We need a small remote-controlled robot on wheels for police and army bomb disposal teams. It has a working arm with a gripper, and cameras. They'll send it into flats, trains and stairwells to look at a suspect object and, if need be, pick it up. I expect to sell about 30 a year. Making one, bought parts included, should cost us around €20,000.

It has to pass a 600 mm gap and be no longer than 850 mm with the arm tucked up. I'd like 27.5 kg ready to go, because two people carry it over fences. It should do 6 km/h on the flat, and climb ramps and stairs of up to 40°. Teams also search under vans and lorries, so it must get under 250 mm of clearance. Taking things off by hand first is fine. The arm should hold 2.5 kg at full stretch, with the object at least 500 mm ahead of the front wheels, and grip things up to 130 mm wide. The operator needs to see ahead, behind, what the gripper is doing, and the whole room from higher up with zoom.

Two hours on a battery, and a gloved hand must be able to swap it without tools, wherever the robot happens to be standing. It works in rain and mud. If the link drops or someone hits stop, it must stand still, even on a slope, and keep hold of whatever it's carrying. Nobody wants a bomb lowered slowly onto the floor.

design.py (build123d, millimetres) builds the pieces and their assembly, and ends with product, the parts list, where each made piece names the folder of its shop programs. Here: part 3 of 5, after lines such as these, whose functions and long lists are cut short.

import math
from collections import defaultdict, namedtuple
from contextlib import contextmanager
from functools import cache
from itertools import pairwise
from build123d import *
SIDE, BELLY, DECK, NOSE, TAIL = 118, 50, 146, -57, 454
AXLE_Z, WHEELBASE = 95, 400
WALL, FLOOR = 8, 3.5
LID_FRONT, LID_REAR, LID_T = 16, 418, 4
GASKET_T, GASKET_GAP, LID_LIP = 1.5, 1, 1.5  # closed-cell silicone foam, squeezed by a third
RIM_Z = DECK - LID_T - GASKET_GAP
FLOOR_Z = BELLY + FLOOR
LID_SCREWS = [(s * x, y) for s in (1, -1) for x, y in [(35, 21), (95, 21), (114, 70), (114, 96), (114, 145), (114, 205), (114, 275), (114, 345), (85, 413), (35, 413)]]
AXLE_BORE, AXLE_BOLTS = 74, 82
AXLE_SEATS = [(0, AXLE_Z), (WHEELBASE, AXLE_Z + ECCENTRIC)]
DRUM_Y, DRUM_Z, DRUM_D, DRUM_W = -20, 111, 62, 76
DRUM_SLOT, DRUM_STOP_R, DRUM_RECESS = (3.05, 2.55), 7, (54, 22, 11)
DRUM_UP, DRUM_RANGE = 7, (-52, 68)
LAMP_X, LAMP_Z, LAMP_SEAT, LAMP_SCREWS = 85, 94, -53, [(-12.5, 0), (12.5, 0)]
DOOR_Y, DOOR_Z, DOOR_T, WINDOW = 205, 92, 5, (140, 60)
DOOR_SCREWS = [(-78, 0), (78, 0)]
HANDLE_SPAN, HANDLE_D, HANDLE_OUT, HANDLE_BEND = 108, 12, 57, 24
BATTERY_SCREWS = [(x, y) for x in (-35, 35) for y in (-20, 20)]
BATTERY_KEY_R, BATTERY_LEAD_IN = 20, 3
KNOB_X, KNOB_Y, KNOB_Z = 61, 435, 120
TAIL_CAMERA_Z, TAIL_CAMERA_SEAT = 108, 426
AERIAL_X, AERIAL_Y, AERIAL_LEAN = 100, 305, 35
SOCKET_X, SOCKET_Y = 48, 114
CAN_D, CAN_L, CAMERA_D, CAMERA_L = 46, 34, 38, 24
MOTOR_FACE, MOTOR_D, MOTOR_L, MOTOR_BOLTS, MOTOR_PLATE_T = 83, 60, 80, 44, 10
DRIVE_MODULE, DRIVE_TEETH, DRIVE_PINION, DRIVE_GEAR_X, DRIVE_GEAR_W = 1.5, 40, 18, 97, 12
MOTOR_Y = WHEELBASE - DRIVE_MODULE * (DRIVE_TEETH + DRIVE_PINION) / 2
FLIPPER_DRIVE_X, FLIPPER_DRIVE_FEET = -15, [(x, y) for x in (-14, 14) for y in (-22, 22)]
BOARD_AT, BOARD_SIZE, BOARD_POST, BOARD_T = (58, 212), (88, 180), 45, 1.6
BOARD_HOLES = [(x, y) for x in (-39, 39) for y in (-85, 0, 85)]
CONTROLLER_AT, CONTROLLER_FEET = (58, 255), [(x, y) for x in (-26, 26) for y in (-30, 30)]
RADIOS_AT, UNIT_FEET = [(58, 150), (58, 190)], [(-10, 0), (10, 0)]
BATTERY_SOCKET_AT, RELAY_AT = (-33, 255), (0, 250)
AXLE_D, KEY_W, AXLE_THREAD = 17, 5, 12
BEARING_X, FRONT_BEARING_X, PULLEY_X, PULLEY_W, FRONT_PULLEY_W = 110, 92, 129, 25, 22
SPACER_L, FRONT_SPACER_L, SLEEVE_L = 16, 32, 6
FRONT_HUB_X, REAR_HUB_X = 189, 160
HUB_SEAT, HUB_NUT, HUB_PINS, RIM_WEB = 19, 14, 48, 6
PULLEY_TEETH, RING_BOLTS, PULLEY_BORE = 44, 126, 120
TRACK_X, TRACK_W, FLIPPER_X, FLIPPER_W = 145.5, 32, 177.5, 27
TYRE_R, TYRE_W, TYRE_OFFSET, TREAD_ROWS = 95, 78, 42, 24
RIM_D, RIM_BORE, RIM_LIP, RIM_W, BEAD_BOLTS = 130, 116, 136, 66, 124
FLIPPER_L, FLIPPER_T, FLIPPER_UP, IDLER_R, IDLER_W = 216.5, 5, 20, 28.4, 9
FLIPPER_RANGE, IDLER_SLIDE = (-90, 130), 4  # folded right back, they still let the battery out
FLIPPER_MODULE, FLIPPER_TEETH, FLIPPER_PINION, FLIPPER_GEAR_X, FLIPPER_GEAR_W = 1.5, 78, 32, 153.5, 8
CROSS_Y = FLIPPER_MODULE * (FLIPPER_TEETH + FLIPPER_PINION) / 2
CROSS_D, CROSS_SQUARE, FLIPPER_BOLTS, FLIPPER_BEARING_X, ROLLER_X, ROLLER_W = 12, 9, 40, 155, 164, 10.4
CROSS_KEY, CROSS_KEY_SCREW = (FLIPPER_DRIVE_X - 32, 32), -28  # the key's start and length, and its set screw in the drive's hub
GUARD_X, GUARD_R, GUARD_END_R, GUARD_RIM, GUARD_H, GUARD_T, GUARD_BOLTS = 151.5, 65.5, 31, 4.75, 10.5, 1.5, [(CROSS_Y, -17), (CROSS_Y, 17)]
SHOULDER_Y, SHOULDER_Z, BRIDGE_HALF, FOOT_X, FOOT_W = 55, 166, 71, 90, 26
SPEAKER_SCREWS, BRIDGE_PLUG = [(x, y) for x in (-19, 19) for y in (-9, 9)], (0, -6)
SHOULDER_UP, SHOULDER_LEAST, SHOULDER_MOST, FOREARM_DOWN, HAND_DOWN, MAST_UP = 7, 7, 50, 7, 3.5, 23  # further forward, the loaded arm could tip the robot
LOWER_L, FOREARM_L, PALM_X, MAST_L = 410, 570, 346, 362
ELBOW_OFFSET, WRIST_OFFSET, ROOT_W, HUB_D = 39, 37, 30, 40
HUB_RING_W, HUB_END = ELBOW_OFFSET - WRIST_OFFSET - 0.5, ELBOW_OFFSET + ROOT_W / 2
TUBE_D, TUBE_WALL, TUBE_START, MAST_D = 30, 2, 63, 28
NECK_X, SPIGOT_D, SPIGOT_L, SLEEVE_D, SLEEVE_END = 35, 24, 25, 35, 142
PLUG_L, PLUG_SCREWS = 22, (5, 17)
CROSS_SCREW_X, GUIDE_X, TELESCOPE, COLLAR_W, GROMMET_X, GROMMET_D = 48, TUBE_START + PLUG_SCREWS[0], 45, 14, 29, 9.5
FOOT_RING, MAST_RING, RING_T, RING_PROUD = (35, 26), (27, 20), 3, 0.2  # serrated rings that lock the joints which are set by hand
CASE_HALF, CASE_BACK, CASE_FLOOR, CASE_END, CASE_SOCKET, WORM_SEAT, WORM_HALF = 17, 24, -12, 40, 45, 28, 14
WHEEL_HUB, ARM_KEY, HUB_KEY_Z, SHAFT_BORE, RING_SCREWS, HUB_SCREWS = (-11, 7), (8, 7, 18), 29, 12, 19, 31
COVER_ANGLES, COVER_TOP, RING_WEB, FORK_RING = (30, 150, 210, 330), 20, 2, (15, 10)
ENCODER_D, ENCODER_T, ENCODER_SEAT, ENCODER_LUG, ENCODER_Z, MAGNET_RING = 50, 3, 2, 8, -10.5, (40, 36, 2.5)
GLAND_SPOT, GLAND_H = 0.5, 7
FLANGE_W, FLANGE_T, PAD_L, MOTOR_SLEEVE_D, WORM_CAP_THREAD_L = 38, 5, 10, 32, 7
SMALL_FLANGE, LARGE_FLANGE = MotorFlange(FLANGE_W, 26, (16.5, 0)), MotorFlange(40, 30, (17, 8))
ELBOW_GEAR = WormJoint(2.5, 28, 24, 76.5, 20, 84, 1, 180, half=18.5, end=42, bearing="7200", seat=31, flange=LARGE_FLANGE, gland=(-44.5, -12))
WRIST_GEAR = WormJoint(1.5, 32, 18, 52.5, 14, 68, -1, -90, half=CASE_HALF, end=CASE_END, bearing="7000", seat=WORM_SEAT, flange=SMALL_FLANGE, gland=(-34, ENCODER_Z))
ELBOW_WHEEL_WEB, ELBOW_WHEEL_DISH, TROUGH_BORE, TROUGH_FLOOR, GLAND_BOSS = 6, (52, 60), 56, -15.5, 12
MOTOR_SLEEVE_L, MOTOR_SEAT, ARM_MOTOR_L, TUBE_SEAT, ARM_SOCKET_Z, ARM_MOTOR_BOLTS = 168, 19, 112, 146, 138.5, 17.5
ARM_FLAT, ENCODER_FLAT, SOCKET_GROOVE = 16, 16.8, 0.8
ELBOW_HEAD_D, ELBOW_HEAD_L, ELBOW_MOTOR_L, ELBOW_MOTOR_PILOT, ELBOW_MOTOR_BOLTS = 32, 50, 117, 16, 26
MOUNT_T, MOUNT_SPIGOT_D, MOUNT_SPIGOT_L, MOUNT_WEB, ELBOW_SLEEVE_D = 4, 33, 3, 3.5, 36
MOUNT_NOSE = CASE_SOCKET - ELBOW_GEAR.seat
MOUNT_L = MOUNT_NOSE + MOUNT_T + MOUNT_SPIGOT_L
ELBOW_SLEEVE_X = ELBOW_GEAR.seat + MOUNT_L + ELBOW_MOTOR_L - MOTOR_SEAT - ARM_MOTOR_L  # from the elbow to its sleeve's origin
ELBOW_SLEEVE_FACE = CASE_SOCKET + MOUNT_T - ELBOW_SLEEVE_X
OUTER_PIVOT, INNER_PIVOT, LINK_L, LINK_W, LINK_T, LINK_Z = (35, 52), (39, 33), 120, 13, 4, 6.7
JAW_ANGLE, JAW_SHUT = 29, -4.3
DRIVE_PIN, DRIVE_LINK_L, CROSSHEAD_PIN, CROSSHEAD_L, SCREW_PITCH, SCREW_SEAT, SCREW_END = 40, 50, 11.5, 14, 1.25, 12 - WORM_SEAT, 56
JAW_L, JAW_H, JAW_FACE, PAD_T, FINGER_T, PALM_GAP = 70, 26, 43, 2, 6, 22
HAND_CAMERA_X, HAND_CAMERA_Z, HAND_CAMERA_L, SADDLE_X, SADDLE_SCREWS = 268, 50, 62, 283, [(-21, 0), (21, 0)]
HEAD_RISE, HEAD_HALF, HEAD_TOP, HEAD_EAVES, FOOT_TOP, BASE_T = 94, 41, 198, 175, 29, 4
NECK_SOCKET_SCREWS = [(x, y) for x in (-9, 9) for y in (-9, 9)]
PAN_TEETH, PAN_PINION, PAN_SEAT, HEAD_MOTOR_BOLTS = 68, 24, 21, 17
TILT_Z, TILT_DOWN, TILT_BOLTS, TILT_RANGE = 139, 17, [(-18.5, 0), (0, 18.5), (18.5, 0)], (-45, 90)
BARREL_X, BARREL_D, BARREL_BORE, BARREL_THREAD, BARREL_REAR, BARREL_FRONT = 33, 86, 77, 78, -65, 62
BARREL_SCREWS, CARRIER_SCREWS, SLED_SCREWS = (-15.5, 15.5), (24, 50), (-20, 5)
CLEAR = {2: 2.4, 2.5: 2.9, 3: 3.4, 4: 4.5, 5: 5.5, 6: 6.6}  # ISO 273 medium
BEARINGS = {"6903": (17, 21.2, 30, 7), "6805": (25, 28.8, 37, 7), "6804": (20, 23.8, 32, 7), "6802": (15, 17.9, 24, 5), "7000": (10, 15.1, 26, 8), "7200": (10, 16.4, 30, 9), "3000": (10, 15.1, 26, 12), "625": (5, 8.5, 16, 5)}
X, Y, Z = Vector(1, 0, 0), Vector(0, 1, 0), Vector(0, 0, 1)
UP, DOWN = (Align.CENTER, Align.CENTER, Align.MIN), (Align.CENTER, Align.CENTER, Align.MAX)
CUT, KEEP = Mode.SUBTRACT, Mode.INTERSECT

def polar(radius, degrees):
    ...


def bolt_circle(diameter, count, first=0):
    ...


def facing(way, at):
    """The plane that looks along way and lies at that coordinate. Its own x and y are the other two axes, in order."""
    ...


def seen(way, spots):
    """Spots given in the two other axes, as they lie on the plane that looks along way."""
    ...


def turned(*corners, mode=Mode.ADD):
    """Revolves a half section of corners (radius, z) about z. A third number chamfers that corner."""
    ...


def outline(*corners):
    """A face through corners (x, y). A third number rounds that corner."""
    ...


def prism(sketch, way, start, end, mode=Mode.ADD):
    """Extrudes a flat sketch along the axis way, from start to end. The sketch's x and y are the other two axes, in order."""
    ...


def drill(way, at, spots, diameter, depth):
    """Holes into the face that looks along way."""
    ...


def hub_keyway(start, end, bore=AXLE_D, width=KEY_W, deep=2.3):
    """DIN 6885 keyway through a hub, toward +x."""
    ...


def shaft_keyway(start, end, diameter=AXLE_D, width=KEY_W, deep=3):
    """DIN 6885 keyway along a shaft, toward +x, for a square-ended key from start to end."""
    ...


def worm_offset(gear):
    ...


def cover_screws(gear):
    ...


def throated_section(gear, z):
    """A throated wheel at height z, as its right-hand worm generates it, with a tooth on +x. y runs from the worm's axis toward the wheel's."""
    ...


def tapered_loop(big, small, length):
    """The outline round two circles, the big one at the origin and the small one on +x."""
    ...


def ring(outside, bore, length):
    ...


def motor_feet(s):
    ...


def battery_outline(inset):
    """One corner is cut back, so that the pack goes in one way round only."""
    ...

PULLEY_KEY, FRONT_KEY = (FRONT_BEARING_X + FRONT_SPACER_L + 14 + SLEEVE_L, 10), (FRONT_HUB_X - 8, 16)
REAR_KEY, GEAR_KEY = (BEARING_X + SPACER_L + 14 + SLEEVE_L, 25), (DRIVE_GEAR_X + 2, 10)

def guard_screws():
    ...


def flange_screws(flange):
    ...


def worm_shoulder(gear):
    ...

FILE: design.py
@cache
def make_nut(size, across, height):
    with BuildPart() as nut:
        with BuildSketch():
            RegularPolygon(across / 2, 6, major_radius=False)
            Circle(size / 2, mode=CUT)
        extrude(amount=height)
    return nut.part


@cache
def make_bearing_ring(number, outer):
    bore, middle, outside, width = BEARINGS[number]
    return ring(outside, middle + 0.1, width) if outer else ring(middle, bore, width)


@cache
def make_ring(outside, bore, length):
    """Shims, lip seals, dowels and other plain round parts."""
    return ring(outside, bore, length)


@cache
def make_key(width, height, length):
    """DIN 6885 form B, along z, with its floor on x = 0."""
    with BuildPart() as key:
        Box(height, width, length, align=(Align.MIN, Align.CENTER, Align.MIN))
    return key.part


@cache
def make_worm_wheel(gear):
    with BuildPart() as wheel:
        loft([throated_section(gear, k * gear.wheel_w / 4) for k in range(-2, 3)], ruled=True)
        hub, shoulder = MAGNET_RING[1] / 2, WHEEL_HUB[0] + MAGNET_RING[2]
        turned((0, WHEEL_HUB[0]), (hub, WHEEL_HUB[0], 0.5), (hub, shoulder), (hub + 1.5, shoulder), (hub + 1.5, 0), (0, 0))  # the seat of the encoder's magnet
        drill(Z, WHEEL_HUB[1] + 2, [(0, 0)], 47, 2)
        drill(Z, WHEEL_HUB[1], [(0, 0)], 25.02, WHEEL_HUB[1] - WHEEL_HUB[0])
        hub_keyway(*WHEEL_HUB, 25, ARM_KEY[0], 3.3)
    return wheel.part


@cache
def make_elbow_wheel():
    """Dished on both sides, round the encoder and the cover's hub."""
    hub, shoulder, web, face = MAGNET_RING[1] / 2, WHEEL_HUB[0] + MAGNET_RING[2], ELBOW_WHEEL_WEB / 2, ELBOW_GEAR.wheel_w / 2
    floor, rim = (d / 2 for d in ELBOW_WHEEL_DISH)
    with BuildPart() as wheel:
        add(make_worm_wheel(ELBOW_GEAR))
        turned((0, WHEEL_HUB[1]), (hub + 1.5, WHEEL_HUB[1]), (hub + 1.5, web), (floor, web), (rim, face), (0, face), mode=CUT)
        turned((hub, -face), (rim, -face), (floor, -web), (hub + 1.5, -web), (hub + 1.5, shoulder), (hub, shoulder), mode=CUT)
    return wheel.part


@cache
def make_ring_encoder():
    """Its lead leaves by the lug."""
    with BuildPart() as encoder:
        with BuildSketch():
            Circle(ENCODER_D / 2)
            with Locations((ENCODER_LUG / 2 - ENCODER_D / 2 - 1.3, 0)):
                Circle(ENCODER_LUG / 2)
            Circle(MAGNET_RING[0] / 2 + 0.5, mode=CUT)
        extrude(amount=ENCODER_T)
    return encoder.part


@cache
def make_o_ring(bore, cord):
    with BuildPart() as seal:
        Torus((bore + cord) / 2, cord / 2)
    return seal.part


@cache
def make_e_clip(outside, groove, thickness):
    with BuildPart() as clip:
        add(ring(outside, groove, thickness))
        Box(outside, 0.83 * groove, 4, align=(Align.MIN, Align.CENTER, Align.CENTER), mode=CUT)
    return clip.part


@cache
def make_flanged_bush():
    with BuildPart() as bush:
        turned((6.02, 4 - WALL), (7, 4 - WALL), (7, 0), (10, 0), (10, 1), (6.02, 1))
    return bush.part


@cache
def make_shaft_collar():
    """DIN 705 A12."""
    with BuildPart() as collar:
        add(ring(22, CROSS_D, 12))
        drill(X, 11, [(0, 6)], 6, 11)
    return collar.part


def gearmotor(diameter, length, pilot, shaft, bolts, size):
    """The face is at z = 0 and the body below it."""
    r = diameter / 2
    with BuildPart() as motor:
        turned((0, -length), (r - 1, -length), (r - 1, 10 - length), (r, 10 - length), (r, -0.45 * length), (r - 0.5, -0.45 * length), (r - 0.5, 1 - 0.45 * length), (r, 1 - 0.45 * length), (r, 0), (pilot / 2, 0), (pilot / 2, 1.5), (0, 1.5))
        drill(Z, 1.5, [(0, 0)], shaft + 0.05, 11.5)
        if bolts:
            drill(Z, 0, bolts, size, 2.2 * size)
    return motor.part


@cache
def make_track_motor():
    return gearmotor(MOTOR_D, MOTOR_L, 27.96, 12, bolt_circle(MOTOR_BOLTS, 4, 45), 4)


@cache
def make_track_motor_shaft():
    with BuildPart() as shaft:
        turned((0, -10), (6, -10), (6, 26, 0.5), (0, 26))
        shaft_keyway(15, 23, 12, 4, 2.5)
    return shaft.part


@cache
def make_arm_motor():
    return gearmotor(26, ARM_MOTOR_L, 11.96, 6, bolt_circle(ARM_MOTOR_BOLTS, 3), 2.5)


@cache
def make_elbow_motor():
    """The joints' 26 mm motor behind a 32 mm gearhead."""
    with BuildPart() as motor:
        add(gearmotor(26, ELBOW_MOTOR_L, ELBOW_MOTOR_PILOT - 0.04, 6, (), 0))
        turned((10, -ELBOW_HEAD_L), (ELBOW_HEAD_D / 2, -ELBOW_HEAD_L, 1), (ELBOW_HEAD_D / 2, 0), (10, 0))
        drill(Z, 0, bolt_circle(ELBOW_MOTOR_BOLTS, 4, 45), 3, 6)
    return motor.part


def flatted_shaft(length):
    """A gearmotor's 6 mm shaft, with two flats for a fork."""
    with BuildPart() as shaft:
        turned((0, -10), (3, -10), (3, length, 0.3), (0, length))
        with Locations((0, -4, length - 9.5), (0, 4, length - 9.5)):
            Box(8, 4, 10, align=UP, mode=CUT)
    return shaft.part


@cache
def make_arm_motor_shaft():
    return flatted_shaft(15.5)


@cache
def make_elbow_motor_shaft():
    return flatted_shaft(17.5)


@cache
def make_head_motor():
    return gearmotor(22, 54, 8.96, 4, bolt_circle(HEAD_MOTOR_BOLTS, 2), 2)


@cache
def make_nose_motor():
    return gearmotor(16, 40, 7, 3, (), 0)


@cache
def make_head_motor_shaft():
    with BuildPart() as shaft:
        turned((0, -10), (2, -10), (2, 22, 0.3), (0, 22))
        with Locations((2.5, 0, 3)):
            Box(2, 4, 20, align=UP, mode=CUT)
    return shaft.part


@cache
def make_nose_motor_shaft():
    with BuildPart() as shaft:
        turned((0, -10), (1.5, -10), (1.5, 9, 0.2), (0, 9))
        with Locations((0, -2.25, 2), (0, 2.25, 2)):
            Box(5, 2, 8, align=UP, mode=CUT)
    return shaft.part


@cache
def make_flipper_drive():
    """A worm gearmotor with a hollow shaft along x, and its motor toward +y."""
    with BuildPart() as drive:
        prism(outline((-30, FLOOR_Z - AXLE_Z), (30, FLOOR_Z - AXLE_Z), (30, 42, 4), (-30, 42, 12)), X, -22, 22)
        with Locations(Plane((0, 30, 24), z_dir=Y)):
            Cylinder(18, 112, align=UP)
        drill(X, 22, [(0, 0)], 22.1, 44)
        drill(-Z, FLOOR_Z - AXLE_Z, FLIPPER_DRIVE_FEET, 4, 10)
    return drive.part


@cache
def make_flipper_drive_hub():
    with BuildPart() as hub:
        turned((CROSS_D / 2, -34), (11, -34), (11, 22), (CROSS_D / 2, 22))
        hub_keyway(-34, 22, CROSS_D, 4, 1.8)
        drill(X, 11, [(0, CROSS_KEY_SCREW)], 4, 11)
    return hub.part


@cache
def make_battery():
    """Its back lies on the door, at z = 0, and its nose is chamfered to find the window."""
    with BuildPart() as pack:
        extrude(mirror(battery_outline(1), Plane.XZ, mode=Mode.PRIVATE), SIDE + GASKET_GAP + BATTERY_SOCKET_AT[0] - 7, dir=-Z)
        chamfer(edges().group_by(Axis.Z)[0], BATTERY_LEAD_IN)
        drill(Z, 0, BATTERY_SCREWS, 4, 8)
    return pack.part


def floor_unit(size, feet, fins=0):
    with BuildPart() as unit:
        Box(*size, align=UP)
        if fins:
            with Locations((0, 0, size[2])), GridLocations(size[0] / fins, 0, fins - 1, 1):
                Box(size[0] / fins / 2, size[1], 5, align=DOWN, mode=CUT)
        drill(-Z, 0, feet, 3, 7)
    return unit.part


@cache
def make_track_controller():
    return floor_unit((62, 76, 28), CONTROLLER_FEET, 9)


@cache
def make_radio():
    return floor_unit((60, 34, 20), UNIT_FEET, 9)


@cache
def make_main_relay():
    return floor_unit((28, 28, 25), UNIT_FEET)


@cache
def make_battery_socket():
    return floor_unit((14, 34, 50), [(y, x) for x, y in UNIT_FEET])


@cache
def make_board_post():
    with BuildPart() as post:
        add(make_nut(3, 5.5, BOARD_POST))
    return post.part


@cache
def make_head_board_post():
    with BuildPart() as post:
        add(make_nut(3, 5.5, 8))
        Cylinder(1.5, 2, align=UP)
        Cylinder(1.5, 4, align=DOWN)
    return post.part


@cache
def make_camera():
    """A board camera with a ring of LEDs round its lens."""
    with BuildPart() as camera:
        turned((0, 0), (CAMERA_D / 2, 0), (CAMERA_D / 2, CAMERA_L - 3), (9, CAMERA_L - 3), (9, CAMERA_L), (6, CAMERA_L), (5, CAMERA_L - 2), (0, CAMERA_L - 1))
        with Locations((0, 0, CAMERA_L - 3)), PolarLocations(13.5, 12):
            Cylinder(1.8, 3, align=UP)
    return camera.part


@cache
def make_zoom_camera():
    with BuildPart() as camera:
        with Locations((0, 0, -30)):
            Box(44, 44, 84, align=UP)
        turned((0, 54), (20, 54), (20, 64), (16, 64), (14, 60), (0, 62))
        drill(Y, 22, [(0, z) for z in SLED_SCREWS], 3, 6)
        for middle in (55, 125):  # infrared lamps over the lens
            prism(outline(*[polar(r, middle + a) for r, a in ((19, -18), (31, -18), (31, 18), (19, 18))]), Z, 57, 63)
    return camera.part


@cache
def make_lamp(diameter, length):
    with BuildPart() as lamp:
        r = diameter / 2
        turned((0, 0), (r, 0), (r, length), (r - 1.5, length), (0.3 * r, length - 0.6 * r), (0, length - 0.4 * r))
    return lamp.part


@cache
def make_speaker():
    with BuildPart() as speaker:
        with BuildSketch():
            RectangleRounded(45, 25, 3.5)
            with Locations(*SPEAKER_SCREWS):
                Circle(CLEAR[2.5] / 2, mode=CUT)
        extrude(amount=1.5)
        with BuildSketch():
            SlotOverall(29.5, 15.5)
        extrude(amount=-8)
        with BuildSketch(Plane.XY.offset(1.5)):
            SlotOverall(26, 12)
        extrude(amount=-3, mode=CUT)
    return speaker.part


@cache
def make_main_switch():
    with BuildPart() as switch:
        turned((0, -16), (7, -16), (7, -5), (8, -5), (8, 0), (10, 0), (10, 5), (13, 5), (13, 16, 2), (0, 16))
        drill(Z, 16, bolt_circle(30, 8), 6, 11)
    return switch.part


@cache
def make_thumb_screw():
    with BuildPart() as screw:
        turned((0, -15), (2.5, -15, 0.5), (2.5, 0), (5, 0), (5, 3), (7, 3), (7, 8, 0.8), (0, 8))
        with BuildSketch(Plane.XY.offset(8)):
            RegularPolygon(2, 6, major_radius=False)
        extrude(amount=-3, mode=CUT)
    return screw.part


@cache
def make_aerial(lean):
    with BuildPart() as aerial:
        turned((0, -9), (4, -9), (4, 0), (9, 0), (9, 3), (4, 9), (0, 9))
        with Locations(Pos(0, 0, 5) * Rot(0, lean, 0)):
            Cylinder(2.2, 62, align=UP)
    return aerial.part


@cache
def make_deck_socket():
    with BuildPart() as socket:
        turned((0, -12), (8, -12), (8, 0), (11, 0), (11, 3), (7, 3), (7, 10), (0, 10))
    return socket.part


@cache
def make_angled_plug():
    """Sits over a socket's 14 mm barrel, with the cable toward +x."""
    with BuildPart() as plug:
        turned((7, 0), (10, 0, 1), (10, 10, 1), (8, 10), (8, 24, 3), (0, 24), (0, 7), (7, 7))
        with Locations(Plane((0, 0, 16.5), z_dir=X)):
            Cylinder(7, 20, align=UP)
    return plug.part


@cache
def make_neck_socket():
    with BuildPart() as socket:
        Box(24, 24, 2, align=UP)
        turned((0, -7), (5.9, -7), (5.9, 2), (7, 2), (7, 9), (4.5, 12), (4.5, 16), (0, 16))
        drill(Z, 2, NECK_SOCKET_SCREWS, CLEAR[2.5], 2)
    return socket.part


@cache
def make_gland(cable):
    with BuildPart() as gland:
        add(make_nut(cable, 11, 3))
        turned((cable / 2, -4.5), (4, -4.5), (4, 0), (4, 3), (5.5, 3), (5.5, 12, 2), (cable / 2, 12))
    return gland.part


@cache
def make_encoder_gland():
    with BuildPart() as gland:
        add(make_nut(2, 8, 2.5))
        turned((1, -4), (3, -4), (3, 2.5), (3.8, 2.5), (3.8, GLAND_H, 1.5), (1, GLAND_H))
    return gland.part


def sealed_flange(size):
    """Corners of a threaded foot and its flange, which bears on z = 0 and has a groove for an O-ring of 1 mm cord."""
    r = size / 2
    return (0, -4), (r, -4), (r, SOCKET_GROOVE), (r + 1.3, SOCKET_GROOVE), (r + 1.3, 0), (r + 2, 0), (r + 2, 2, 0.5)


@cache
def make_plugged_socket(size):
    """A push-pull socket with its plug. The flange bears on z = 0."""
    r = size / 2
    with BuildPart() as socket:
        turned(*sealed_flange(size), (r, 2), (r, 1.6 * size), (0.7 * r, 2.1 * size), (0, 2.1 * size))
    return socket.part


@cache
def make_cable_tie(cable, sleeve):
    """Round a motor sleeve and the cable that lies on it, toward +x."""
    r, reach = sleeve / 2, (sleeve + cable) / 2 + 0.1
    with BuildPart() as tie:
        with BuildSketch():
            add(tapered_loop(r + 1, cable / 2 + 1.1, reach))
            with Locations((-r - 2, 0)):
                Rectangle(4, 5)
            add(tapered_loop(r, cable / 2 + 0.1, reach), mode=CUT)
        extrude(amount=1.8, both=True)
    return tie.part


@cache
def make_blanking_plug():
    with BuildPart() as plug:
        turned(*sealed_flange(8), (0, 2))
        with Locations((0, 0, 2)):
            Box(14, 1.2, 0.6, align=DOWN, mode=CUT)
    return plug.part


@cache
def make_clamp_lever(stud):
    """An adjustable M6 lever. The hub bears on z = 0, and the handle points along +x."""
    with BuildPart() as lever:
        turned((0, -stud), (3, -stud, 0.6), (3, 0), (6, 0), (6, 12), (7, 12), (7, 28, 2), (0, 28))
        prism(outline((3, 17), (62, 36, 2), (61, 42, 2), (3, 27)), Y, -4, 4)
    return lever.part


@cache
def make_slip_ring(rotor):
    with BuildPart() as part:
        if rotor:
            turned((0, -10), (4, -10), (4, -4), (3, -4), (3, 3), (0, 3))
        else:
            turned((0, -24), (6.25, -24), (6.25, 0), (3.03, 0), (3.03, -3.97), (4.03, -3.97), (4.03, -10), (0, -10))
    return part.part


# ---------------------------------------------------------------- putting it together

places, bodies, joins, steps, groups = defaultdict(list), defaultdict(list), [], [[]], []
FLIP = Rot(180, 0, 0)
ALONG_X, BACK_X = Plane((0, 0, 0), Y, X).location, Plane((0, 0, 0), Y, -X).location


def frame(origin, x, z):
    return Plane(origin, x, z).location


def point(at, x=0, y=0, z=0):
    return [round(v, 3) for v in (at * Pos(x, y, z)).position]


def heading(at, way=Z):
    return [round(v, 5) for v in (at * Pos(way)).position - at.position]


def on(at, way, level, spots):
    """Places on a face of a piece that stands at at, with z looking out along way."""
    return [at * facing(way, level).location * Pos(u, v) for u, v in seen(way, spots)]


def place(name, body, at):
    places[name].append(at)
    bodies[body].append(copy := f"{name}-{len(places[name])}")
    return copy


def step(copies, place_at=None, way=Z, travel=40, **more):
    steps[-1].append({"put": copies} | ({"from": heading(place_at, way), "travel": travel} if place_at and not more.get("path") else {}) | more)


def fit(name, body, at, way=Z, travel=40, **more):
    """One step: a copy, or a list of copies, comes in along way, which is given in the piece's own axes."""
    many = isinstance(at, list)
    copies = [place(name, body, a) for a in (at if many else [at])]
    step(copies, (at[0] if many else at) if way else None, way, travel, **more)
    return copies if many else copies[0]


def fit_unit(fixed, moving, at, way=Z, travel=40, turn=0, **more):
    """One step for both parts (name, body) of a bought unit."""
    copies = [place(*fixed, at), place(*moving, at * Rot(0, 0, turn))]
    step(copies, at if way else None, way, travel, **more)
    return copies


def fit_bearing(number, outer, inner, at, way=Z, travel=40):
    return fit_unit((f"Bearing {number} outer", outer), (f"Bearing {number} inner", inner), at, way, travel)


def join(how, first, *others):
    joins.extend([first, other, how] for other in others)


@contextmanager
def aside(name):
    steps.append([])
    yield
    groups.append({"group": name, "steps": steps.pop()})


def paths(at, *moves):
    return [[round(v * Vector(m).length, 3) for v in heading(at, Vector(m).normalized())] for m in moves]


WORLD = Location()
SIDES = {"left": 1, "right": -1}
joints, couples, loops, stops, drives = [], [], [], [], []


def joint(name, kind, parent, body, at, way=Z, **more):
    joints.append({"name": name, "type": kind, "on": parent, "moves": body, "at": point(at), "axis": heading(at, way)} | more)


def across(s, y, z=AXLE_Z):
    """A frame whose z runs outward from the middle of the robot, and whose x points to the rear."""
    return frame((0, y, z), Y, X * s)


def fit_camera(name, body, at):
    with aside(name):
        can = fit("Camera can", body, at, None)
        join("glue", can, fit("Camera", body, at * Pos(0, 0, 4)), fit("Camera window", body, at * Pos(0, 0, CAN_L - 4)))
    step(["@" + name], at)
    return can


def fit_o_ring(size, body, at):
    return fit(f"O-ring {size}", body, at, None, in_place="opened")


def assemble_hull():
    hull = fit("Hull", "hull", WORLD, None)
    drum_at = frame((0, DRUM_Y, DRUM_Z), (0, *polar(1, 180 - DRUM_UP)), X)
    with aside("drum"):
        drum = fit("Camera drum", "nose camera", drum_at, None)
        join("glue", drum, fit_camera("nose can", "nose camera", drum_at * ALONG_X * Pos(0, 0, 4)))
    step(["@drum"], WORLD, -Y, 80)
    for side, s in SIDES.items():
        at = across(s, DRUM_Y, DRUM_Z)
        pin_at, bush_at = at * Pos(0, 0, DRUM_W / 2 - 10), at * Pos(0, 0, DRUM_W / 2 + 0.2)
        with aside(f"{side} drum pin"):
            pin = fit("Drum coupling" if s > 0 else "Drum pin", "nose camera", pin_at, None)
            fit_o_ring("6.5x1", "nose camera", pin_at * Pos(0, 0, 13.7))
        step([f"@{side} drum pin"], at, Z, 100)
        if s > 0:
            with aside("drum stop"):
                bush, stop = fit("Drum bush", "hull", bush_at, None), fit("Dowel 3x8", "hull", bush_at * Pos(DRUM_STOP_R, 0, -2.5), -Z)
                join("press", bush, stop)
            step(["@drum stop"], at, Z, 100)
            motor = fit_unit(("Nose motor", "hull"), ("Nose motor shaft", "nose camera"), at * Pos(0, 0, DRUM_W / 2 + 10.5) * FLIP, -Z, 100)
            join("glue", bush, motor[0])  # retaining compound, which lets go when warmed
        else:
            bush = fit("Drum bush", "hull", bush_at, Z, 100)
            join("glue", pin, fit("Cable liner 4x30", "nose camera", pin_at, Z, 100))  # the cable is potted in it
        join("press", drum, pin)
        join("press", hull, bush)
        lamp_at = frame((s * LAMP_X, LAMP_SEAT, LAMP_Z), X, -Y)
        join("glue", hull, fit("Nose lamp", "hull", lamp_at * Pos(0, 0, -10)))
        fit("Lamp plate", "hull", lamp_at)
        fit("Button screw M3x6", "hull", on(lamp_at, Z, 2, LAMP_SCREWS))
        fit("Main switch" if s > 0 else "Service socket", "hull", Pos(s * KNOB_X, KNOB_Y, KNOB_Z))
    joint("nose camera", "hinge", "hull", "nose camera", drum_at, -Z, range=list(DRUM_RANGE))
    stops.extend({"joint": "nose camera", "at": end, "between": [stop, drum]} for end in DRUM_RANGE)
    drives.append({"joint": "nose camera", "by": motor, "rated": 0.3, "peak": 0.45, "speed": 60})
    join("glue", hull, fit_camera("tail can", "hull", frame((0, TAIL_CAMERA_SEAT, TAIL_CAMERA_Z), X, Y)))
    return hull


def floor_fixings(size, at, feet):
    fit(f"Sunk sealing screw M{size}x10", "hull", on(WORLD, -Z, BELLY, [(at[0] + x, at[1] + y) for x, y in feet]))


def assemble_flipper_drive(hull):
    phase = (180 / FLIPPER_PINION - (180 - FLIPPER_UP) * FLIPPER_TEETH / FLIPPER_PINION) % (360 / FLIPPER_PINION) + 90
    shaft_at = across(1, CROSS_Y) * Rot(0, 0, phase)
    drive = [place("Flipper drive", "hull", Pos(FLIPPER_DRIVE_X, CROSS_Y, AXLE_Z)), place("Flipper drive hub", "cross shaft", shaft_at * Pos(0, 0, FLIPPER_DRIVE_X))]
    step(drive, WORLD, Z, 100)
    floor_fixings(4, (FLIPPER_DRIVE_X, CROSS_Y), FLIPPER_DRIVE_FEET)
    ends = {s: across(s, CROSS_Y) * Rot(0, 0, s * phase) for s in (1, -1)}
    for at in ends.values():
        join("press", hull, fit("Flanged bush", "hull", at * Pos(0, 0, SIDE - WALL) * FLIP, Z, 12))
        fit("Shaft collar", "cross shaft", at * Pos(0, 0, SIDE - WALL - 13.1), X, 80)
    fit("Cross shaft", "cross shaft", shaft_at, Z, 340)
    start, length = CROSS_KEY
    step([place(f"Key 4x4x{length}", "cross shaft", shaft_at * Pos(CROSS_D / 2 - 2.5, 0, start))], path=paths(shaft_at, -Z * (length + 3), X * 60))
    fit("Set screw M4x4", "cross shaft", on(shaft_at, X, CROSS_D / 2 + 5.5, [(0, FLIPPER_DRIVE_X + CROSS_KEY_SCREW)]))
    for at in ends.values():
        fit("Set screw M6x6", "cross shaft", at * Pos(CROSS_D / 2 - 0.015 + 6, 0, SIDE - WALL - 7.1) * ALONG_X)
        join("press", hull, fit("Lip seal 12x19x4", "hull", at * Pos(0, 0, SIDE - 4), Z, 60))
    joint("cross shaft", "hinge", "hull", "cross shaft", shaft_at)
    return drive, ends


def fit_key(size, body, at, floor, start):
    """It drops into a keyway that lies toward +x of at."""
    return fit(f"Key {size}", body, at * Pos(floor, 0, start), X)

def assemble_axle(name, s, y):
    at, rear = across(s, y), y > 0
    seat = across(s, *AXLE_SEATS[rear])
    inner, gap, (key, length) = (BEARING_X, SPACER_L, REAR_KEY) if rear else (FRONT_BEARING_X, FRONT_SPACER_L, PULLEY_KEY)
    with aside(name + " bearings"):
        housing = fit("Eccentric housing" if rear else "Axle housing", "hull", seat * Pos(0, 0, SIDE) * Rot(0, 0, -90 * s), None)
        fit_bearing("6903", "hull", name, at * Pos(0, 0, inner), -Z)
        fit("Bearing spacer" if rear else "Front spacer", name, at * Pos(0, 0, inner + 7), Z, 50)
        fit_bearing("6903", "hull", name, at * Pos(0, 0, inner + 7 + gap))
        join("press", housing, fit("Lip seal 20x30x5", "hull", at * Pos(0, 0, inner + gap + 14.5)))
        fit_o_ring("70x2", "hull", seat * Pos(0, 0, SIDE - 3.3))
    with aside(name):
        fit("Rear axle" if rear else "Front axle", name, at, None)
        if rear:
            fit_key(f"5x5x{GEAR_KEY[1]}", name, at, AXLE_D / 2 - 3, GEAR_KEY[0])
            gear = fit("Drive gear", name, at * Pos(0, 0, DRIVE_GEAR_X), Z, 120)
            fit("Shim 17x21x1", name, at * Pos(0, 0, BEARING_X - 1), Z, 120)
        step([f"@{name} bearings"], at, Z, 150)
        fit("Axle sleeve", name, at * Pos(0, 0, key - SLEEVE_L), Z, 100)
        fit_key(f"5x5x{length}", name, at, AXLE_D / 2 - 3, key)
    step(["@" + name], at, Z, 40)
    fit("Button screw M4x10", "hull", on(seat, Z, SIDE + 4, bolt_circle(AXLE_BOLTS, 4, 45)))
    with aside(name + " pulley"):
        pulley = fit("Main pulley" if rear else "Front pulley", name, at * Pos(0, 0, PULLEY_X), None)
        fit("Pulley flange", name, at * Pos(0, 0, PULLEY_X - 3), -Z)
        fit("Button screw M3x8", name, on(at, -Z, PULLEY_X - 3, bolt_circle(RING_BOLTS, 8)))
    joint(name, "hinge", "hull", name, at, Z * s)
    return (pulley, gear) if rear else pulley


def assemble_track_motor(side, s, gear):
    name, at = f"{side} motor", across(s, MOTOR_Y) * Pos(0, 0, MOTOR_FACE)
    plate_at, rotor_at = at * Rot(0, 0, 0 if s > 0 else 180), at * Rot(0, 0, 180 / DRIVE_PINION)
    with aside(name):
        gasket_at = frame((*motor_feet(s)[1], FLOOR_Z + GASKET_GAP), Y, -Z)
        join("glue", fit("Motor plate", "hull", plate_at, None), fit("Motor foot gasket", "hull", gasket_at))
        motor = fit_unit(("Track motor", "hull"), ("Track motor shaft", name), at, -Z, turn=180 / DRIVE_PINION)
        fit("Cap screw M4x12", "hull", on(at, Z, MOTOR_PLATE_T - 4.5, bolt_circle(MOTOR_BOLTS, 4, 45)))
        fit_key("4x4x8", name, rotor_at, 3.5, 15)
        pinion = fit("Drive pinion", name, rotor_at * Pos(0, 0, DRIVE_GEAR_X - MOTOR_FACE))
        join("glue", pinion, motor[1])  # the key drives it, and retaining compound keeps it on
    step(["@" + name], WORLD, path=paths(WORLD, (0, -10, 0), (0, 0, 110)))
    fit("Button screw M4x12", "hull", on(WORLD, -Z, BELLY, motor_feet(s)))
    joint(name, "hinge", "hull", name, at, Z * s)
    couples.append({"follows": name, "drive": f"{side} rear axle", "ratio": -DRIVE_TEETH / DRIVE_PINION, "between": [pinion, gear]})
    drives.append({"joint": f"{side} rear axle", "by": motor, "rated": 9.5, "peak": 23, "speed": 1155, "brake": True})


def assemble_electrics():
    fit("Battery socket", "hull", Pos(*BATTERY_SOCKET_AT, FLOOR_Z), Z, 100)
    floor_fixings(3, BATTERY_SOCKET_AT, [(y, x) for x, y in UNIT_FEET])
    fit("Main relay", "hull", Pos(*RELAY_AT, FLOOR_Z), Z, 100)
    floor_fixings(3, RELAY_AT, UNIT_FEET)
    fit("Track controller", "hull", Pos(*CONTROLLER_AT, FLOOR_Z), Z, 100)
    floor_fixings(3, CONTROLLER_AT, CONTROLLER_FEET)
    for name, at in zip(("Control radio", "Video radio"), RADIOS_AT):
        fit(name, "hull", Pos(*at, FLOOR_Z), Z, 100)
        floor_fixings(3, at, UNIT_FEET)
    floor = Pos(*BOARD_AT, FLOOR_Z)
    fit("Board post", "hull", on(floor, Z, 0, BOARD_HOLES), Z, 100)
    floor_fixings(3, BOARD_AT, BOARD_HOLES)
    fit("Main board", "hull", floor * Pos(0, 0, BOARD_POST), Z, 60)
    fit("Button screw M3x8", "hull", on(floor, Z, BOARD_POST + BOARD_T, BOARD_HOLES))
    fit("Lid gasket", "hull", Pos(0, 0, RIM_Z))
    deck = Pos(0, 0, DECK)
    join("glue", fit("Lid", "hull", deck), fit("Lid grommet", "hull", deck * Pos(0, SHOULDER_Y - 5, -LID_T)))
    fit("Sunk screw M3x10", "hull", on(deck, Z, 0, LID_SCREWS))
    for side, s in SIDES.items():
        fit("Mast deck socket" if s > 0 else "Deck socket", "hull", deck * Pos(s * SOCKET_X, SOCKET_Y))
        fit("Upright aerial" if s > 0 else "Aerial", "hull", deck * Pos(s * AERIAL_X, AERIAL_Y) * Rot(0, 0, 90 - 90 * s))  # the folded arm bends the right one aside
        at = across(s, DOOR_Y, DOOR_Z) * Pos(0, 0, SIDE + GASKET_GAP)
        with aside(f"{side} door"):
            door = fit("Side door", "hull", at, None)
            join("glue", door, fit("Door gasket", "hull", at * Pos(0, 0, -GASKET_T), -Z), *fit("Washer M5", "hull", on(at, -Z, 0, DOOR_SCREWS)))
            fit("Handle", "hull", at * Pos(0, 0, DOOR_T))
            fit("Sunk sealing screw M5x16", "hull", on(at, -Z, 0, [(k * HANDLE_SPAN / 2, 0) for k in (1, -1)]))
            if s < 0:
                fit("Battery", "hull", at, -Z)
            else:
                fit("Nut M4", "hull", on(at, -Z, 0, BATTERY_SCREWS))
            fit("Button sealing screw M4x12", "hull", on(at, Z, DOOR_T, BATTERY_SCREWS))
        step([f"@{side} door"], at, Z, 100)
        fit("Thumb screw", "hull", on(at, Z, DOOR_T, DOOR_SCREWS))


def assemble_wheel(axle, at, hub_x):
    hub_at, tyre_at = at * Pos(0, 0, hub_x), at * Pos(0, 0, hub_x + TYRE_OFFSET)
    join("press", fit("Wheel hub", axle, hub_at, Z, 60), *fit("Dowel 5x12", axle, on(hub_at, Z, HUB_SEAT - 7, bolt_circle(HUB_PINS, 3))))
    fit("Axle nut", axle, hub_at * Pos(0, 0, HUB_NUT))
    fit("Lock ring", axle, hub_at * Pos(0, 0, HUB_NUT + 6))  # squeezed by the wheel nut, so that it can't shake loose
    with aside(axle + " wheel"):
        fit("Rim", axle, tyre_at, None)
        tyre = fit("Tyre", axle, tyre_at, Z, 90)
        fit("Bead ring", axle, tyre_at * Pos(0, 0, RIM_W / 2))
        fit("Sunk screw M3x10", axle, on(tyre_at, Z, RIM_W / 2 + 3, bolt_circle(BEAD_BOLTS, 6, 30)))
    step([f"@{axle} wheel"], at, Z, 60)
    fit("Wheel nut", axle, hub_at * Pos(0, 0, HUB_SEAT + RIM_WEB), Z, 70)
    return tyre


def assemble_flipper(side, s, cross_end):
    name, axle, idlers, rollers = f"{side} flipper", f"{side} front axle", f"{side} idlers", f"{side} roller"
    axle_at = across(s, 0)
    at, guard_at = axle_at * Rot(0, 0, s * (180 - FLIPPER_UP)), axle_at * Pos(0, 0, GUARD_X)
    tip, plate_x = at * Pos(FLIPPER_L, 0, FLIPPER_X), FLIPPER_X - FLIPPER_T / 2
    with aside(f"{side} guard"):
        join("press", fit("Gear guard", "hull", guard_at, None), fit("Plain bush", "hull", guard_at * Pos(CROSS_Y, 0, GUARD_T - 15)))
    step([f"@{side} guard"], axle_at, Z, 120)
    fit("Cap screw M5x16", "hull", on(axle_at, Z, SIDE + 8, GUARD_BOLTS), Z, 60)
    fit("Shim 17x21x1", axle, axle_at * Pos(0, 0, FLIPPER_BEARING_X - 1), Z, 90)
    with aside(f"{name} gear"):
        gear = fit("Flipper gear", name, at * Pos(0, 0, FLIPPER_GEAR_X), None)
        fit_bearing("6903", name, axle, at * Pos(0, 0, FLIPPER_BEARING_X), -Z)
        fit("Axle sleeve", axle, at * Pos(0, 0, FLIPPER_BEARING_X + 7))
        fit_bearing("6903", name, axle, at * Pos(0, 0, FLIPPER_BEARING_X + 7 + SLEEVE_L))
    step([f"@{name} gear"], at, Z, 90)
    pinion = fit("Flipper pinion", "cross shaft", cross_end * Pos(0, 0, FLIPPER_GEAR_X))
    join("glue", pinion, "Cross shaft-1")  # the square drives it, and retaining compound keeps it on
    fit("Guard lid", "hull", guard_at * Pos(0, 0, GUARD_H), Z, 80)
    fit("Sunk screw M2x6", "hull", on(guard_at, Z, GUARD_H + GUARD_T, guard_screws()))
    roller = fit("Flipper roller", rollers, at * Pos(0, 0, ROLLER_X), Z, 80)
    with aside(name):
        fit("Flipper plate", name, at * Pos(0, 0, plate_x), None)
        for end in (tip * FLIP, tip):
            if end is tip:  # the belt's rib lies between the two idlers
                belt = fit("Flipper track", name, at * Pos(0, 0, FLIPPER_X))
            fit("Tip bush", name, end * Pos(0, 0, FLIPPER_T / 2))
            with aside(group := f"idler {len(places['Tip idler']) + 1}"):
                idler = fit("Tip idler", idlers, end * Pos(0, 0, 3.5), None)
                join("press", idler, fit_bearing("625", idlers, name, end * Pos(0, 0, 4.5))[0])
            step(["@" + group], end)
        fit("Button screw M5x25", name, tip * Pos(0, 0, 9.5))
        fit("Nut M5", name, tip * FLIP * Pos(0, 0, 9.5))
    step(["@" + name], at, Z, 90)
    fit("Sunk screw M4x12", name, on(at, Z, plate_x + FLIPPER_T, bolt_circle(FLIPPER_BOLTS, 6)))
    fit("Axle sleeve", axle, axle_at * Pos(0, 0, plate_x), Z, 70)
    fit_key(f"5x5x{FRONT_KEY[1]}", axle, axle_at, AXLE_D / 2 - 3, FRONT_KEY[0])
    pulley = fit("Flipper pulley", axle, axle_at * Pos(0, 0, FRONT_KEY[0]), Z, 60)
    joint(name, "hinge", "hull", name, at, -Z * s, range=[end - FLIPPER_UP for end in FLIPPER_RANGE])
    joint(idlers, "hinge", name, idlers, tip, Z * s)
    couples.append({"follows": idlers, "drive": axle, "between": [idler, pulley], "belt": belt})
    joint(rollers, "hinge", name, rollers, at, Z * s)
    couples.append({"follows": rollers, "drive": idlers, "between": [roller, idler], "belt": belt})
    ratio = FLIPPER_TEETH / FLIPPER_PINION
    couples.append({"follows": "cross shaft", "drive": name, "ratio": ratio, "between": [pinion, gear]} if s > 0 else {"follows": name, "drive": "cross shaft", "ratio": 1 / ratio, "between": [gear, pinion]})


def assemble_base():
    hull = assemble_hull()
    drive, ends = assemble_flipper_drive(hull)
    pulleys, wheels = {}, []
    for side, s in SIDES.items():
        front = assemble_axle(f"{side} front axle", s, 0)
        rear, gear = assemble_axle(f"{side} rear axle", s, WHEELBASE)
        assemble_track_motor(side, s, gear)
        pulleys[side] = [front, rear]
    assemble_electrics()
    for side, s in SIDES.items():
        front, rear = f"{side} front axle", f"{side} rear axle"
        with aside(f"{side} track"):  # both pulleys are laid in the belt, and go on their axles together
            belt = fit("Main track", "hull", across(s, 0) * Pos(0, 0, TRACK_X), None)
            step([f"@{front} pulley"], WORLD, Y, 60)
            step([f"@{rear} pulley"], WORLD, -Y, 60)
        step([f"@{side} track"], across(s, 0), Z, 120)
        couples.append({"follows": front, "drive": rear, "between": pulleys[side], "belt": belt})
        assemble_flipper(side, s, ends[s])
        wheels.append([front, assemble_wheel(front, across(s, 0), FRONT_HUB_X)])
        wheels.append([rear, assemble_wheel(rear, across(s, WHEELBASE), REAR_HUB_X)])
    drives.append({"joint": "left flipper", "by": drive, "rated": 50, "peak": 63, "speed": 23})  # the peak is what the slip clutch lets through
    return wheels


# The links' frames: x runs along the link, and z along the joint's axis.
SHOULDER = frame((-FOOT_X, SHOULDER_Y, SHOULDER_Z), (0, *polar(1, SHOULDER_UP)), X)
ELBOW = SHOULDER * Pos(LOWER_L, worm_offset(ELBOW_GEAR)) * FLIP
FOREARM = frame(point(ELBOW, z=ELBOW_OFFSET), (0, *polar(1, 180 + FOREARM_DOWN)), X)
WRIST = FOREARM * Pos(FOREARM_L, worm_offset(WRIST_GEAR))
HAND = frame(point(WRIST, z=WRIST_OFFSET), (0, *polar(1, 180 + HAND_DOWN)), X)
PALM = HAND * Pos(PALM_X, 0) * Rot(90, 0, 0)
MAST = frame((FOOT_X, SHOULDER_Y, SHOULDER_Z), (0, *polar(1, MAST_UP)), X)
HEAD = Pos(*point(MAST, MAST_L)) * Pos(0, 0, HEAD_RISE)
BARREL = HEAD * frame((BARREL_X, 0, TILT_Z), X, (0, *polar(1, 180 + TILT_DOWN)))


def fit_foot_ring(body, foot_at):
    return fit("Foot lock ring", body, foot_at * Pos(0, 0, -FOOT_W / 2 - RING_PROUD), -Z)


def fit_root(name, sleeve_name, body, at, upright, cable=None):
    """A foot or link root with its bonded sleeve and clamp collar. The slit lies toward +y of upright."""
    along = upright * ALONG_X
    root = fit(name, body, at, None)
    if cable:
        join("glue", root, fit(f"Grommet {GROMMET_D}x{cable}", body, on(at, -Y, -13, [(GROMMET_X, 0)])[0]))
    else:
        join("press", root, fit_foot_ring(body, at))
    sleeve = fit(sleeve_name, body, along)
    join("glue", root, sleeve)
    fit("Button screw M4x12", body, on(along, X, SLEEVE_D / 2, [(0, CROSS_SCREW_X)]))
    collar_at = along * Pos(0, 0, SLEEVE_END - COLLAR_W)
    join("clamp", sleeve, fit("Clamp collar", body, collar_at))
    fit("Cap screw M5x20", body, on(collar_at, Y, 10, [(25.5, COLLAR_W / 2)]))
    return root, sleeve


def fit_sockets(body, sleeve_at, second):
    for socket, size, way, flat in (("Arm socket", 12, X, ARM_FLAT), (second, 8, -Y, -ENCODER_FLAT)):
        socket_at = on(sleeve_at, way, flat, [(0, ARM_SOCKET_Z)])[0]
        fit(f"O-ring {size}x1", body, socket_at * Pos(0, 0, SOCKET_GROOVE / 2))
        fit(socket, body, socket_at)


def fit_flange_screws(screw, body, sleeve_at, face, flange):
    for s in (1, -1):
        fit(screw, body, on(sleeve_at, Z, face + FLANGE_T, [(u, v) for u, v in flange_screws(flange) if s * u > 0]), path=paths(sleeve_at, Z * 20, X * s * 50))


def fit_motor_sleeve(name, body, rotor, host, at, motor, turn, rotor_turn=0):
    """at lies on the worm's or screw's axis, with x along it. host is the wrist's case or the palm."""
    nose, flange = at * Pos(-WORM_SEAT, 0) * BACK_X * Rot(0, 0, turn), CASE_SOCKET - WORM_SEAT
    join("press", host, fit("Dowel 3x8", body, nose * Pos(*SMALL_FLANGE.dowel, flange - 4.5)))
    with aside(name):
        sleeve = fit("Motor sleeve", body, nose, None)
        face = nose * Pos(0, 0, MOTOR_SEAT) * FLIP
        unit = [place(motor, body, face), place(motor + " shaft", rotor, at * Pos(-WORM_SEAT - MOTOR_SEAT, 0) * ALONG_X * Rot(0, 0, rotor_turn))]
        step(unit, nose, Z, 170)
        fit("Cap screw M2.5x10", body, on(face, Z, 5, bolt_circle(ARM_MOTOR_BOLTS, 3)))
        fit_sockets(body, nose, "Blanking plug" if motor == "Grip motor" else "Encoder socket")
    step(["@" + name], nose, Z, 40)
    fit_flange_screws("Cap screw M4x12", body, nose, flange, SMALL_FLANGE)
    return sleeve, unit


def fit_elbow_motor(body, rotor, case, at, rotor_turn):
    """The gearhead is wider than the sleeve's tail, so it goes in from the front, on its mount."""
    nose, sleeve_at = (at * Pos(-x, 0) * BACK_X * Rot(0, 0, ELBOW_GEAR.socket_turn) for x in (ELBOW_GEAR.seat, ELBOW_SLEEVE_X))
    join("press", case, fit("Dowel 3x12", body, nose * Pos(*LARGE_FLANGE.dowel, MOUNT_NOSE - 4.5)))
    with aside("elbow motor"):
        fit("Elbow motor mount", body, nose, None)
        face = nose * Pos(0, 0, MOUNT_L) * FLIP
        unit = [place("Elbow motor", body, face), place("Elbow motor shaft", rotor, at * Pos(-ELBOW_GEAR.seat - MOUNT_L, 0) * ALONG_X * Rot(0, 0, rotor_turn))]
        step(unit, nose)
        fit("Cap screw M3x8", body, on(face, Z, MOUNT_WEB, bolt_circle(ELBOW_MOTOR_BOLTS, 4, 45)))
    step(["@elbow motor"], nose)
    with aside("elbow sleeve"):
        fit("Elbow sleeve", body, sleeve_at, None)
        fit_sockets(body, sleeve_at, "Encoder socket")
    step(["@elbow sleeve"], nose, Z, 140)
    fit_flange_screws("Cap screw M4x16", body, sleeve_at, ELBOW_SLEEVE_FACE, LARGE_FLANGE)
    return unit


def assemble_worm_joint(name, parent, body, at, gear, angle):
    """The gear case with all that it holds. angle is that of the next link. Returns the output shaft and the motor."""
    title, worm_body, line = name.capitalize(), f"{name} worm", at * Pos(0, gear.side * worm_offset(gear))
    worm_turn = gear.side * angle * gear.teeth - 90 * gear.teeth + 90 * (1 - gear.side)
    worm_at, wheel_at = line * ALONG_X * Rot(0, 0, worm_turn), at * Rot(0, 0, angle)
    case = fit(f"{title} case", parent, at, None)
    join("press", case, fit("Lip seal 30x37x4", parent, at * Pos(0, 0, -CASE_BACK), -Z))
    fit_bearing("6805", parent, body, at * Pos(0, 0, CASE_FLOOR - 7))
    join("glue", case, fit("Ring encoder", parent, at * Pos(0, 0, CASE_FLOOR)))
    fit("Encoder gland", parent, on(at, -X, gear.gland[0] + GLAND_SPOT, [(0, gear.gland[1])]))
    with aside(f"{name} cover"):
        cover = fit(f"{title} cover", parent, at, None)
        fit_bearing("6805", parent, body, at * Pos(0, 0, WHEEL_HUB[1] + 1), -Z)
        join("press", cover, fit("Lip seal 30x37x4", parent, at * Pos(0, 0, 16)))
    with aside(f"{name} shaft"):
        shaft = fit("Joint shaft", body, wheel_at, None)
        step([f"@{name} cover"], at, -Z, 50)
        fit("Shim 25x28x1", body, at * Pos(0, 0, WHEEL_HUB[1]), -Z)
        fit_key("8x7x18", body, wheel_at, 8.5, WHEEL_HUB[0])
        wheel = fit(f"{title} wheel", body, wheel_at, -Z)
        join("glue", wheel, fit("Ring encoder rotor", body, at * Pos(0, 0, WHEEL_HUB[0]), -Z))
        fit("Shim 25x28x1", body, at * Pos(0, 0, CASE_FLOOR), -Z)
    step([f"@{name} shaft"], at, Z, 45)
    if gear is WRIST_GEAR:
        fit("Sunk screw M3x8", parent, on(at, Z, COVER_TOP, cover_screws(gear)))
    ring_at = wheel_at * Pos(0, 0, CASE_FLOOR - 7) * FLIP
    fit("Shaft ring", body, ring_at)
    fit("Button screw M2.5x8", body, on(ring_at * FLIP, -Z, -RING_WEB, bolt_circle(RING_SCREWS, 5, 36)))
    join("glue", shaft, fit("Cable liner 12x48", body, at * Pos(0, 0, 4 - CASE_BACK), -Z, 60))
    with aside(worm_body):
        worm = fit(f"{title} worm", worm_body, worm_at, None)
        fit_bearing(gear.bearing, parent, worm_body, worm_at * Pos(0, 0, worm_shoulder(gear)))
    step(["@" + worm_body], line, X, 85, lead=round(math.pi * gear.module, 3), at=point(line))  # it screws itself into the wheel
    fit_bearing(gear.bearing, parent, worm_body, worm_at * Pos(0, 0, -gear.seat), -Z)  # face to face with the other, for the worm's thrust
    join("press", worm, fit("Fork ring", worm_body, worm_at * Pos(0, 0, -gear.seat - FORK_RING[1]), -Z))  # with the worm backed at its far end
    if gear is ELBOW_GEAR:
        cap, motor = "Elbow worm cap", fit_elbow_motor(parent, worm_body, case, line, worm_turn)
    else:
        cap, motor = "Worm cap", fit_motor_sleeve(f"{name} motor", parent, worm_body, case, line, "Joint motor", gear.socket_turn, worm_turn)[1]
    fit(cap, parent, line * Pos(gear.seat, 0) * ALONG_X)
    joint(worm_body, "hinge", parent, worm_body, worm_at)
    couples.append({"follows": worm_body, "drive": name, "ratio": gear.teeth, "between": [worm, wheel]})
    return shaft, motor


def fit_tube(name, body, at, sleeve="Motor sleeve"):
    """Screws a tube into the motor sleeve that was fitted last, on flange sealant. The rubber in its front plug shuts the motor's chamber."""
    root_end, nose = at * ALONG_X * Pos(0, 0, TUBE_START), places[sleeve][-1]
    with aside(name.lower()):
        tube = fit(name, body, root_end, None)
        linings = (None, "Rubber stopper") if name == "Lower tube" else ("Cable liner 12x22", "Bulkhead seal")  # the lower arm's cables run outside
        for end, lining in zip((root_end * Rot(0, 0, 180 * (name == "Forearm tube")), nose * Pos(0, 0, TUBE_SEAT)), linings):
            plug = fit("Tube plug", body, end, -Z)
            join("glue", tube, plug)
            if lining:
                join("glue", plug, fit(lining, body, end, -Z))
    step(["@" + name.lower()], nose)
    for screw, radius, z in zip(("Button screw M4x10", "Button screw M4x12"), (18, 19), PLUG_SCREWS):
        fit(screw, body, on(nose, X, radius, [(0, TUBE_SEAT + z)]))
    return tube


def fit_link(link, body, at):
    """Slides a link, built aside, over the key in the hub of the joint at at."""
    fit_key("8x7x18", body, places["Joint shaft"][-1], HUB_D / 2 - 4, HUB_KEY_Z)
    step(["@" + link], at, Z, 60)


def fit_hub_washer(body):
    at = places["Joint shaft"][-1] * Pos(0, 0, HUB_END)
    fit("Hub washer", body, at)
    join("glue", f"Joint shaft-{len(places['Joint shaft'])}", fit("Cable liner 24x10", body, at * Pos(0, 0, -7.5)))
    fit("Button screw M3x8", body, on(at, Z, 2, bolt_circle(HUB_SCREWS, 4, 45)))


def fit_cable_tie(name, body, link, length, tie, sleeve="Motor sleeve"):
    """On the motor sleeve that was fitted last."""
    back, angle = tie
    join("tie", f"{sleeve}-{len(places[sleeve])}", fit(name, body, link * Pos(length - back, 0) * ALONG_X * Rot(0, 0, angle), None, in_place="tied"))


def fit_tube_screw(body, at):
    fit("Button screw M4x10", body, on(at * ALONG_X, X, SLEEVE_D / 2, [(0, GUIDE_X)]))


def fit_lever(body, at, turn):
    return fit("Arm lever", body, on(at, Y, 12, [(-35, 0)])[0] * Rot(0, 0, turn))


def crosshead_x(angle):
    pin = Vector(*INNER_PIVOT) + polar(DRIVE_PIN, angle)
    return pin.X - math.sqrt(DRIVE_LINK_L**2 - (pin.Y - CROSSHEAD_PIN) ** 2)


def assemble_finger(side, half, drive_link):
    """One parallelogram. half is the palm's frame, turned so that this finger lies toward +y."""
    inner, outer = (half * Pos(*pivot) * Rot(0, 0, JAW_ANGLE) for pivot in (INNER_PIVOT, OUTER_PIVOT))
    finger, finger_at = f"{side} finger", outer * Pos(LINK_L, 0) * Rot(0, 0, -JAW_ANGLE)
    pairs = {"Inner link": (inner, [(DRIVE_PIN, 0), (LINK_L, 0)]), "Outer link": (outer, [(LINK_L, 0)])}
    with aside(finger):
        join("glue", fit("Finger", finger, finger_at, None), fit("Jaw pad", finger, finger_at * frame((4 + JAW_L / 2, PAD_T - JAW_FACE, 0), X, -Y)))
    for name, (at, seats) in pairs.items():
        body = f"{side} {name.lower()}"
        pins = fit("Link pin", body, on(at, Z, -PALM_GAP / 2, seats[:1]))
        if name == "Inner link":
            fit("Link spacer", body, on(at, Z, -LINK_Z, seats[:1]), -Z)
            lower = fit(name, body, at * Pos(0, 0, -LINK_Z - LINK_T), -Z)
            pins = pins + fit("Link pin", body, on(at, Z, -PALM_GAP / 2, seats[1:]))
            fit("Link spacer", body, on(at, Z, -LINK_Z, seats[1:]))
            step(["@" + finger], at)
        else:
            fit("Link spacer", body, on(at, Z, -LINK_Z, seats), -Z)
            lower = fit(name, body, at * Pos(0, 0, -LINK_Z - LINK_T), -Z)
        fit("Link spacer", body, on(at, Z, FINGER_T / 2 + 0.2, seats))
        upper = fit(name, body, at * Pos(0, 0, LINK_Z))
        for pin in pins:
            join("press", pin, lower, upper)
        for way in (Z, -Z):
            fit("Button screw M4x8", body, on(at, way, way.Z * PALM_GAP / 2, seats))
        fit("Link pin", "hand", at * Pos(0, 0, -PALM_GAP / 2))
        joint(body, "hinge", "hand", body, at)
    joint(finger, "hinge", f"{side} outer link", finger, finger_at)
    joint(f"{side} drive link", "hinge", "crosshead", f"{side} drive link", drive_link)
    for other, x in ((f"{side} drive link", DRIVE_PIN), (finger, LINK_L)):
        loops.append({"between": [other, f"{side} inner link"], "at": point(inner, x), "axis": heading(inner)})


def assemble_gripper():
    body, screw_at, slide = "hand", PALM * ALONG_X, crosshead_x(JAW_ANGLE)
    head_at, reach = PALM * Pos(slide, 0), Vector(*INNER_PIVOT) + polar(DRIVE_PIN, JAW_ANGLE) - Vector(slide, CROSSHEAD_PIN)
    shut, wide = (round(x - slide, 2) for x in (crosshead_x(JAW_SHUT), SCREW_END - CROSSHEAD_L / 2))
    joint("jaws", "slide", body, "crosshead", head_at, X, range=[shut, wide])
    with aside("fingers"):
        crosshead = fit("Crosshead", "crosshead", head_at, None)
        for side, half in (("left", PALM), ("right", PALM * FLIP)):
            link_at = half * Pos(slide, CROSSHEAD_PIN) * Rot(0, 0, math.degrees(math.atan2(reach.Y, reach.X)))
            fit("Drive link", f"{side} drive link", link_at * Pos(0, 0, -FINGER_T / 2), X)
            join("press", crosshead, fit("Dowel 4x20", "crosshead", link_at * Pos(0, 0, -10)))
            assemble_finger(side, half, link_at)
    palm = fit("Palm", body, PALM, None)
    step(["@fingers"], PALM, X, 40)
    for way in (Z, -Z):
        fit("Button screw M4x10", body, on(PALM, way, way.Z * 15, [(x, s * y) for x, y in (OUTER_PIVOT, INNER_PIVOT) for s in (1, -1)]))
    with aside("lead screw"):
        screw = fit("Lead screw", "lead screw", screw_at, None)
        fit_bearing("3000", body, "lead screw", screw_at * Pos(0, 0, -WORM_SEAT), Z, 100)
        fit("E-clip 8", "lead screw", screw_at * Pos(0, 0, SCREW_SEAT), -X, 20)
    step(["@lead screw"], PALM, -X, 110)
    stops.append({"joint": "jaws", "at": wide, "between": [crosshead, fit("Stop washer", "lead screw", screw_at * Pos(0, 0, SCREW_END))]})
    fit("Button screw M4x8", "lead screw", screw_at * Pos(0, 0, SCREW_END + 1))
    sleeve, motor = fit_motor_sleeve("grip motor", body, "lead screw", palm, PALM, "Grip motor", 0)
    joint("lead screw", "hinge", body, "lead screw", screw_at)
    couples.append({"follows": "lead screw", "drive": "jaws", "ratio": -360 / SCREW_PITCH, "between": [screw, crosshead]})
    drives.append({"joint": "jaws", "by": motor, "rated": 1400, "peak": 1500, "speed": 4.6})
    saddle_at = PALM * Pos(SADDLE_X - PALM_X, 0) * ALONG_X
    camera_at = saddle_at * Pos(0, HAND_CAMERA_Z, HAND_CAMERA_X - SADDLE_X) * Rot(0, 0, -90)
    with aside("hand camera"):
        can = fit("Hand camera body", body, camera_at, None)
        join("glue", can, fit("Camera", body, camera_at * Pos(0, 0, HAND_CAMERA_L - 6 - CAMERA_L)), fit("Camera window", body, camera_at * Pos(0, 0, HAND_CAMERA_L - 4)))
        fit("Camera gland", body, camera_at * FLIP)
        saddle = fit("Camera saddle", body, saddle_at, -Y)
        fit("Cap screw M4x10", body, on(saddle_at, -Y, 21, [(0, 0)]))
    step(["@hand camera"], saddle_at, Y)
    join("clamp", sleeve, saddle, fit("Saddle cap", body, saddle_at, -Y))
    fit("Cap screw M4x16", body, on(saddle_at, -Y, -7, SADDLE_SCREWS))
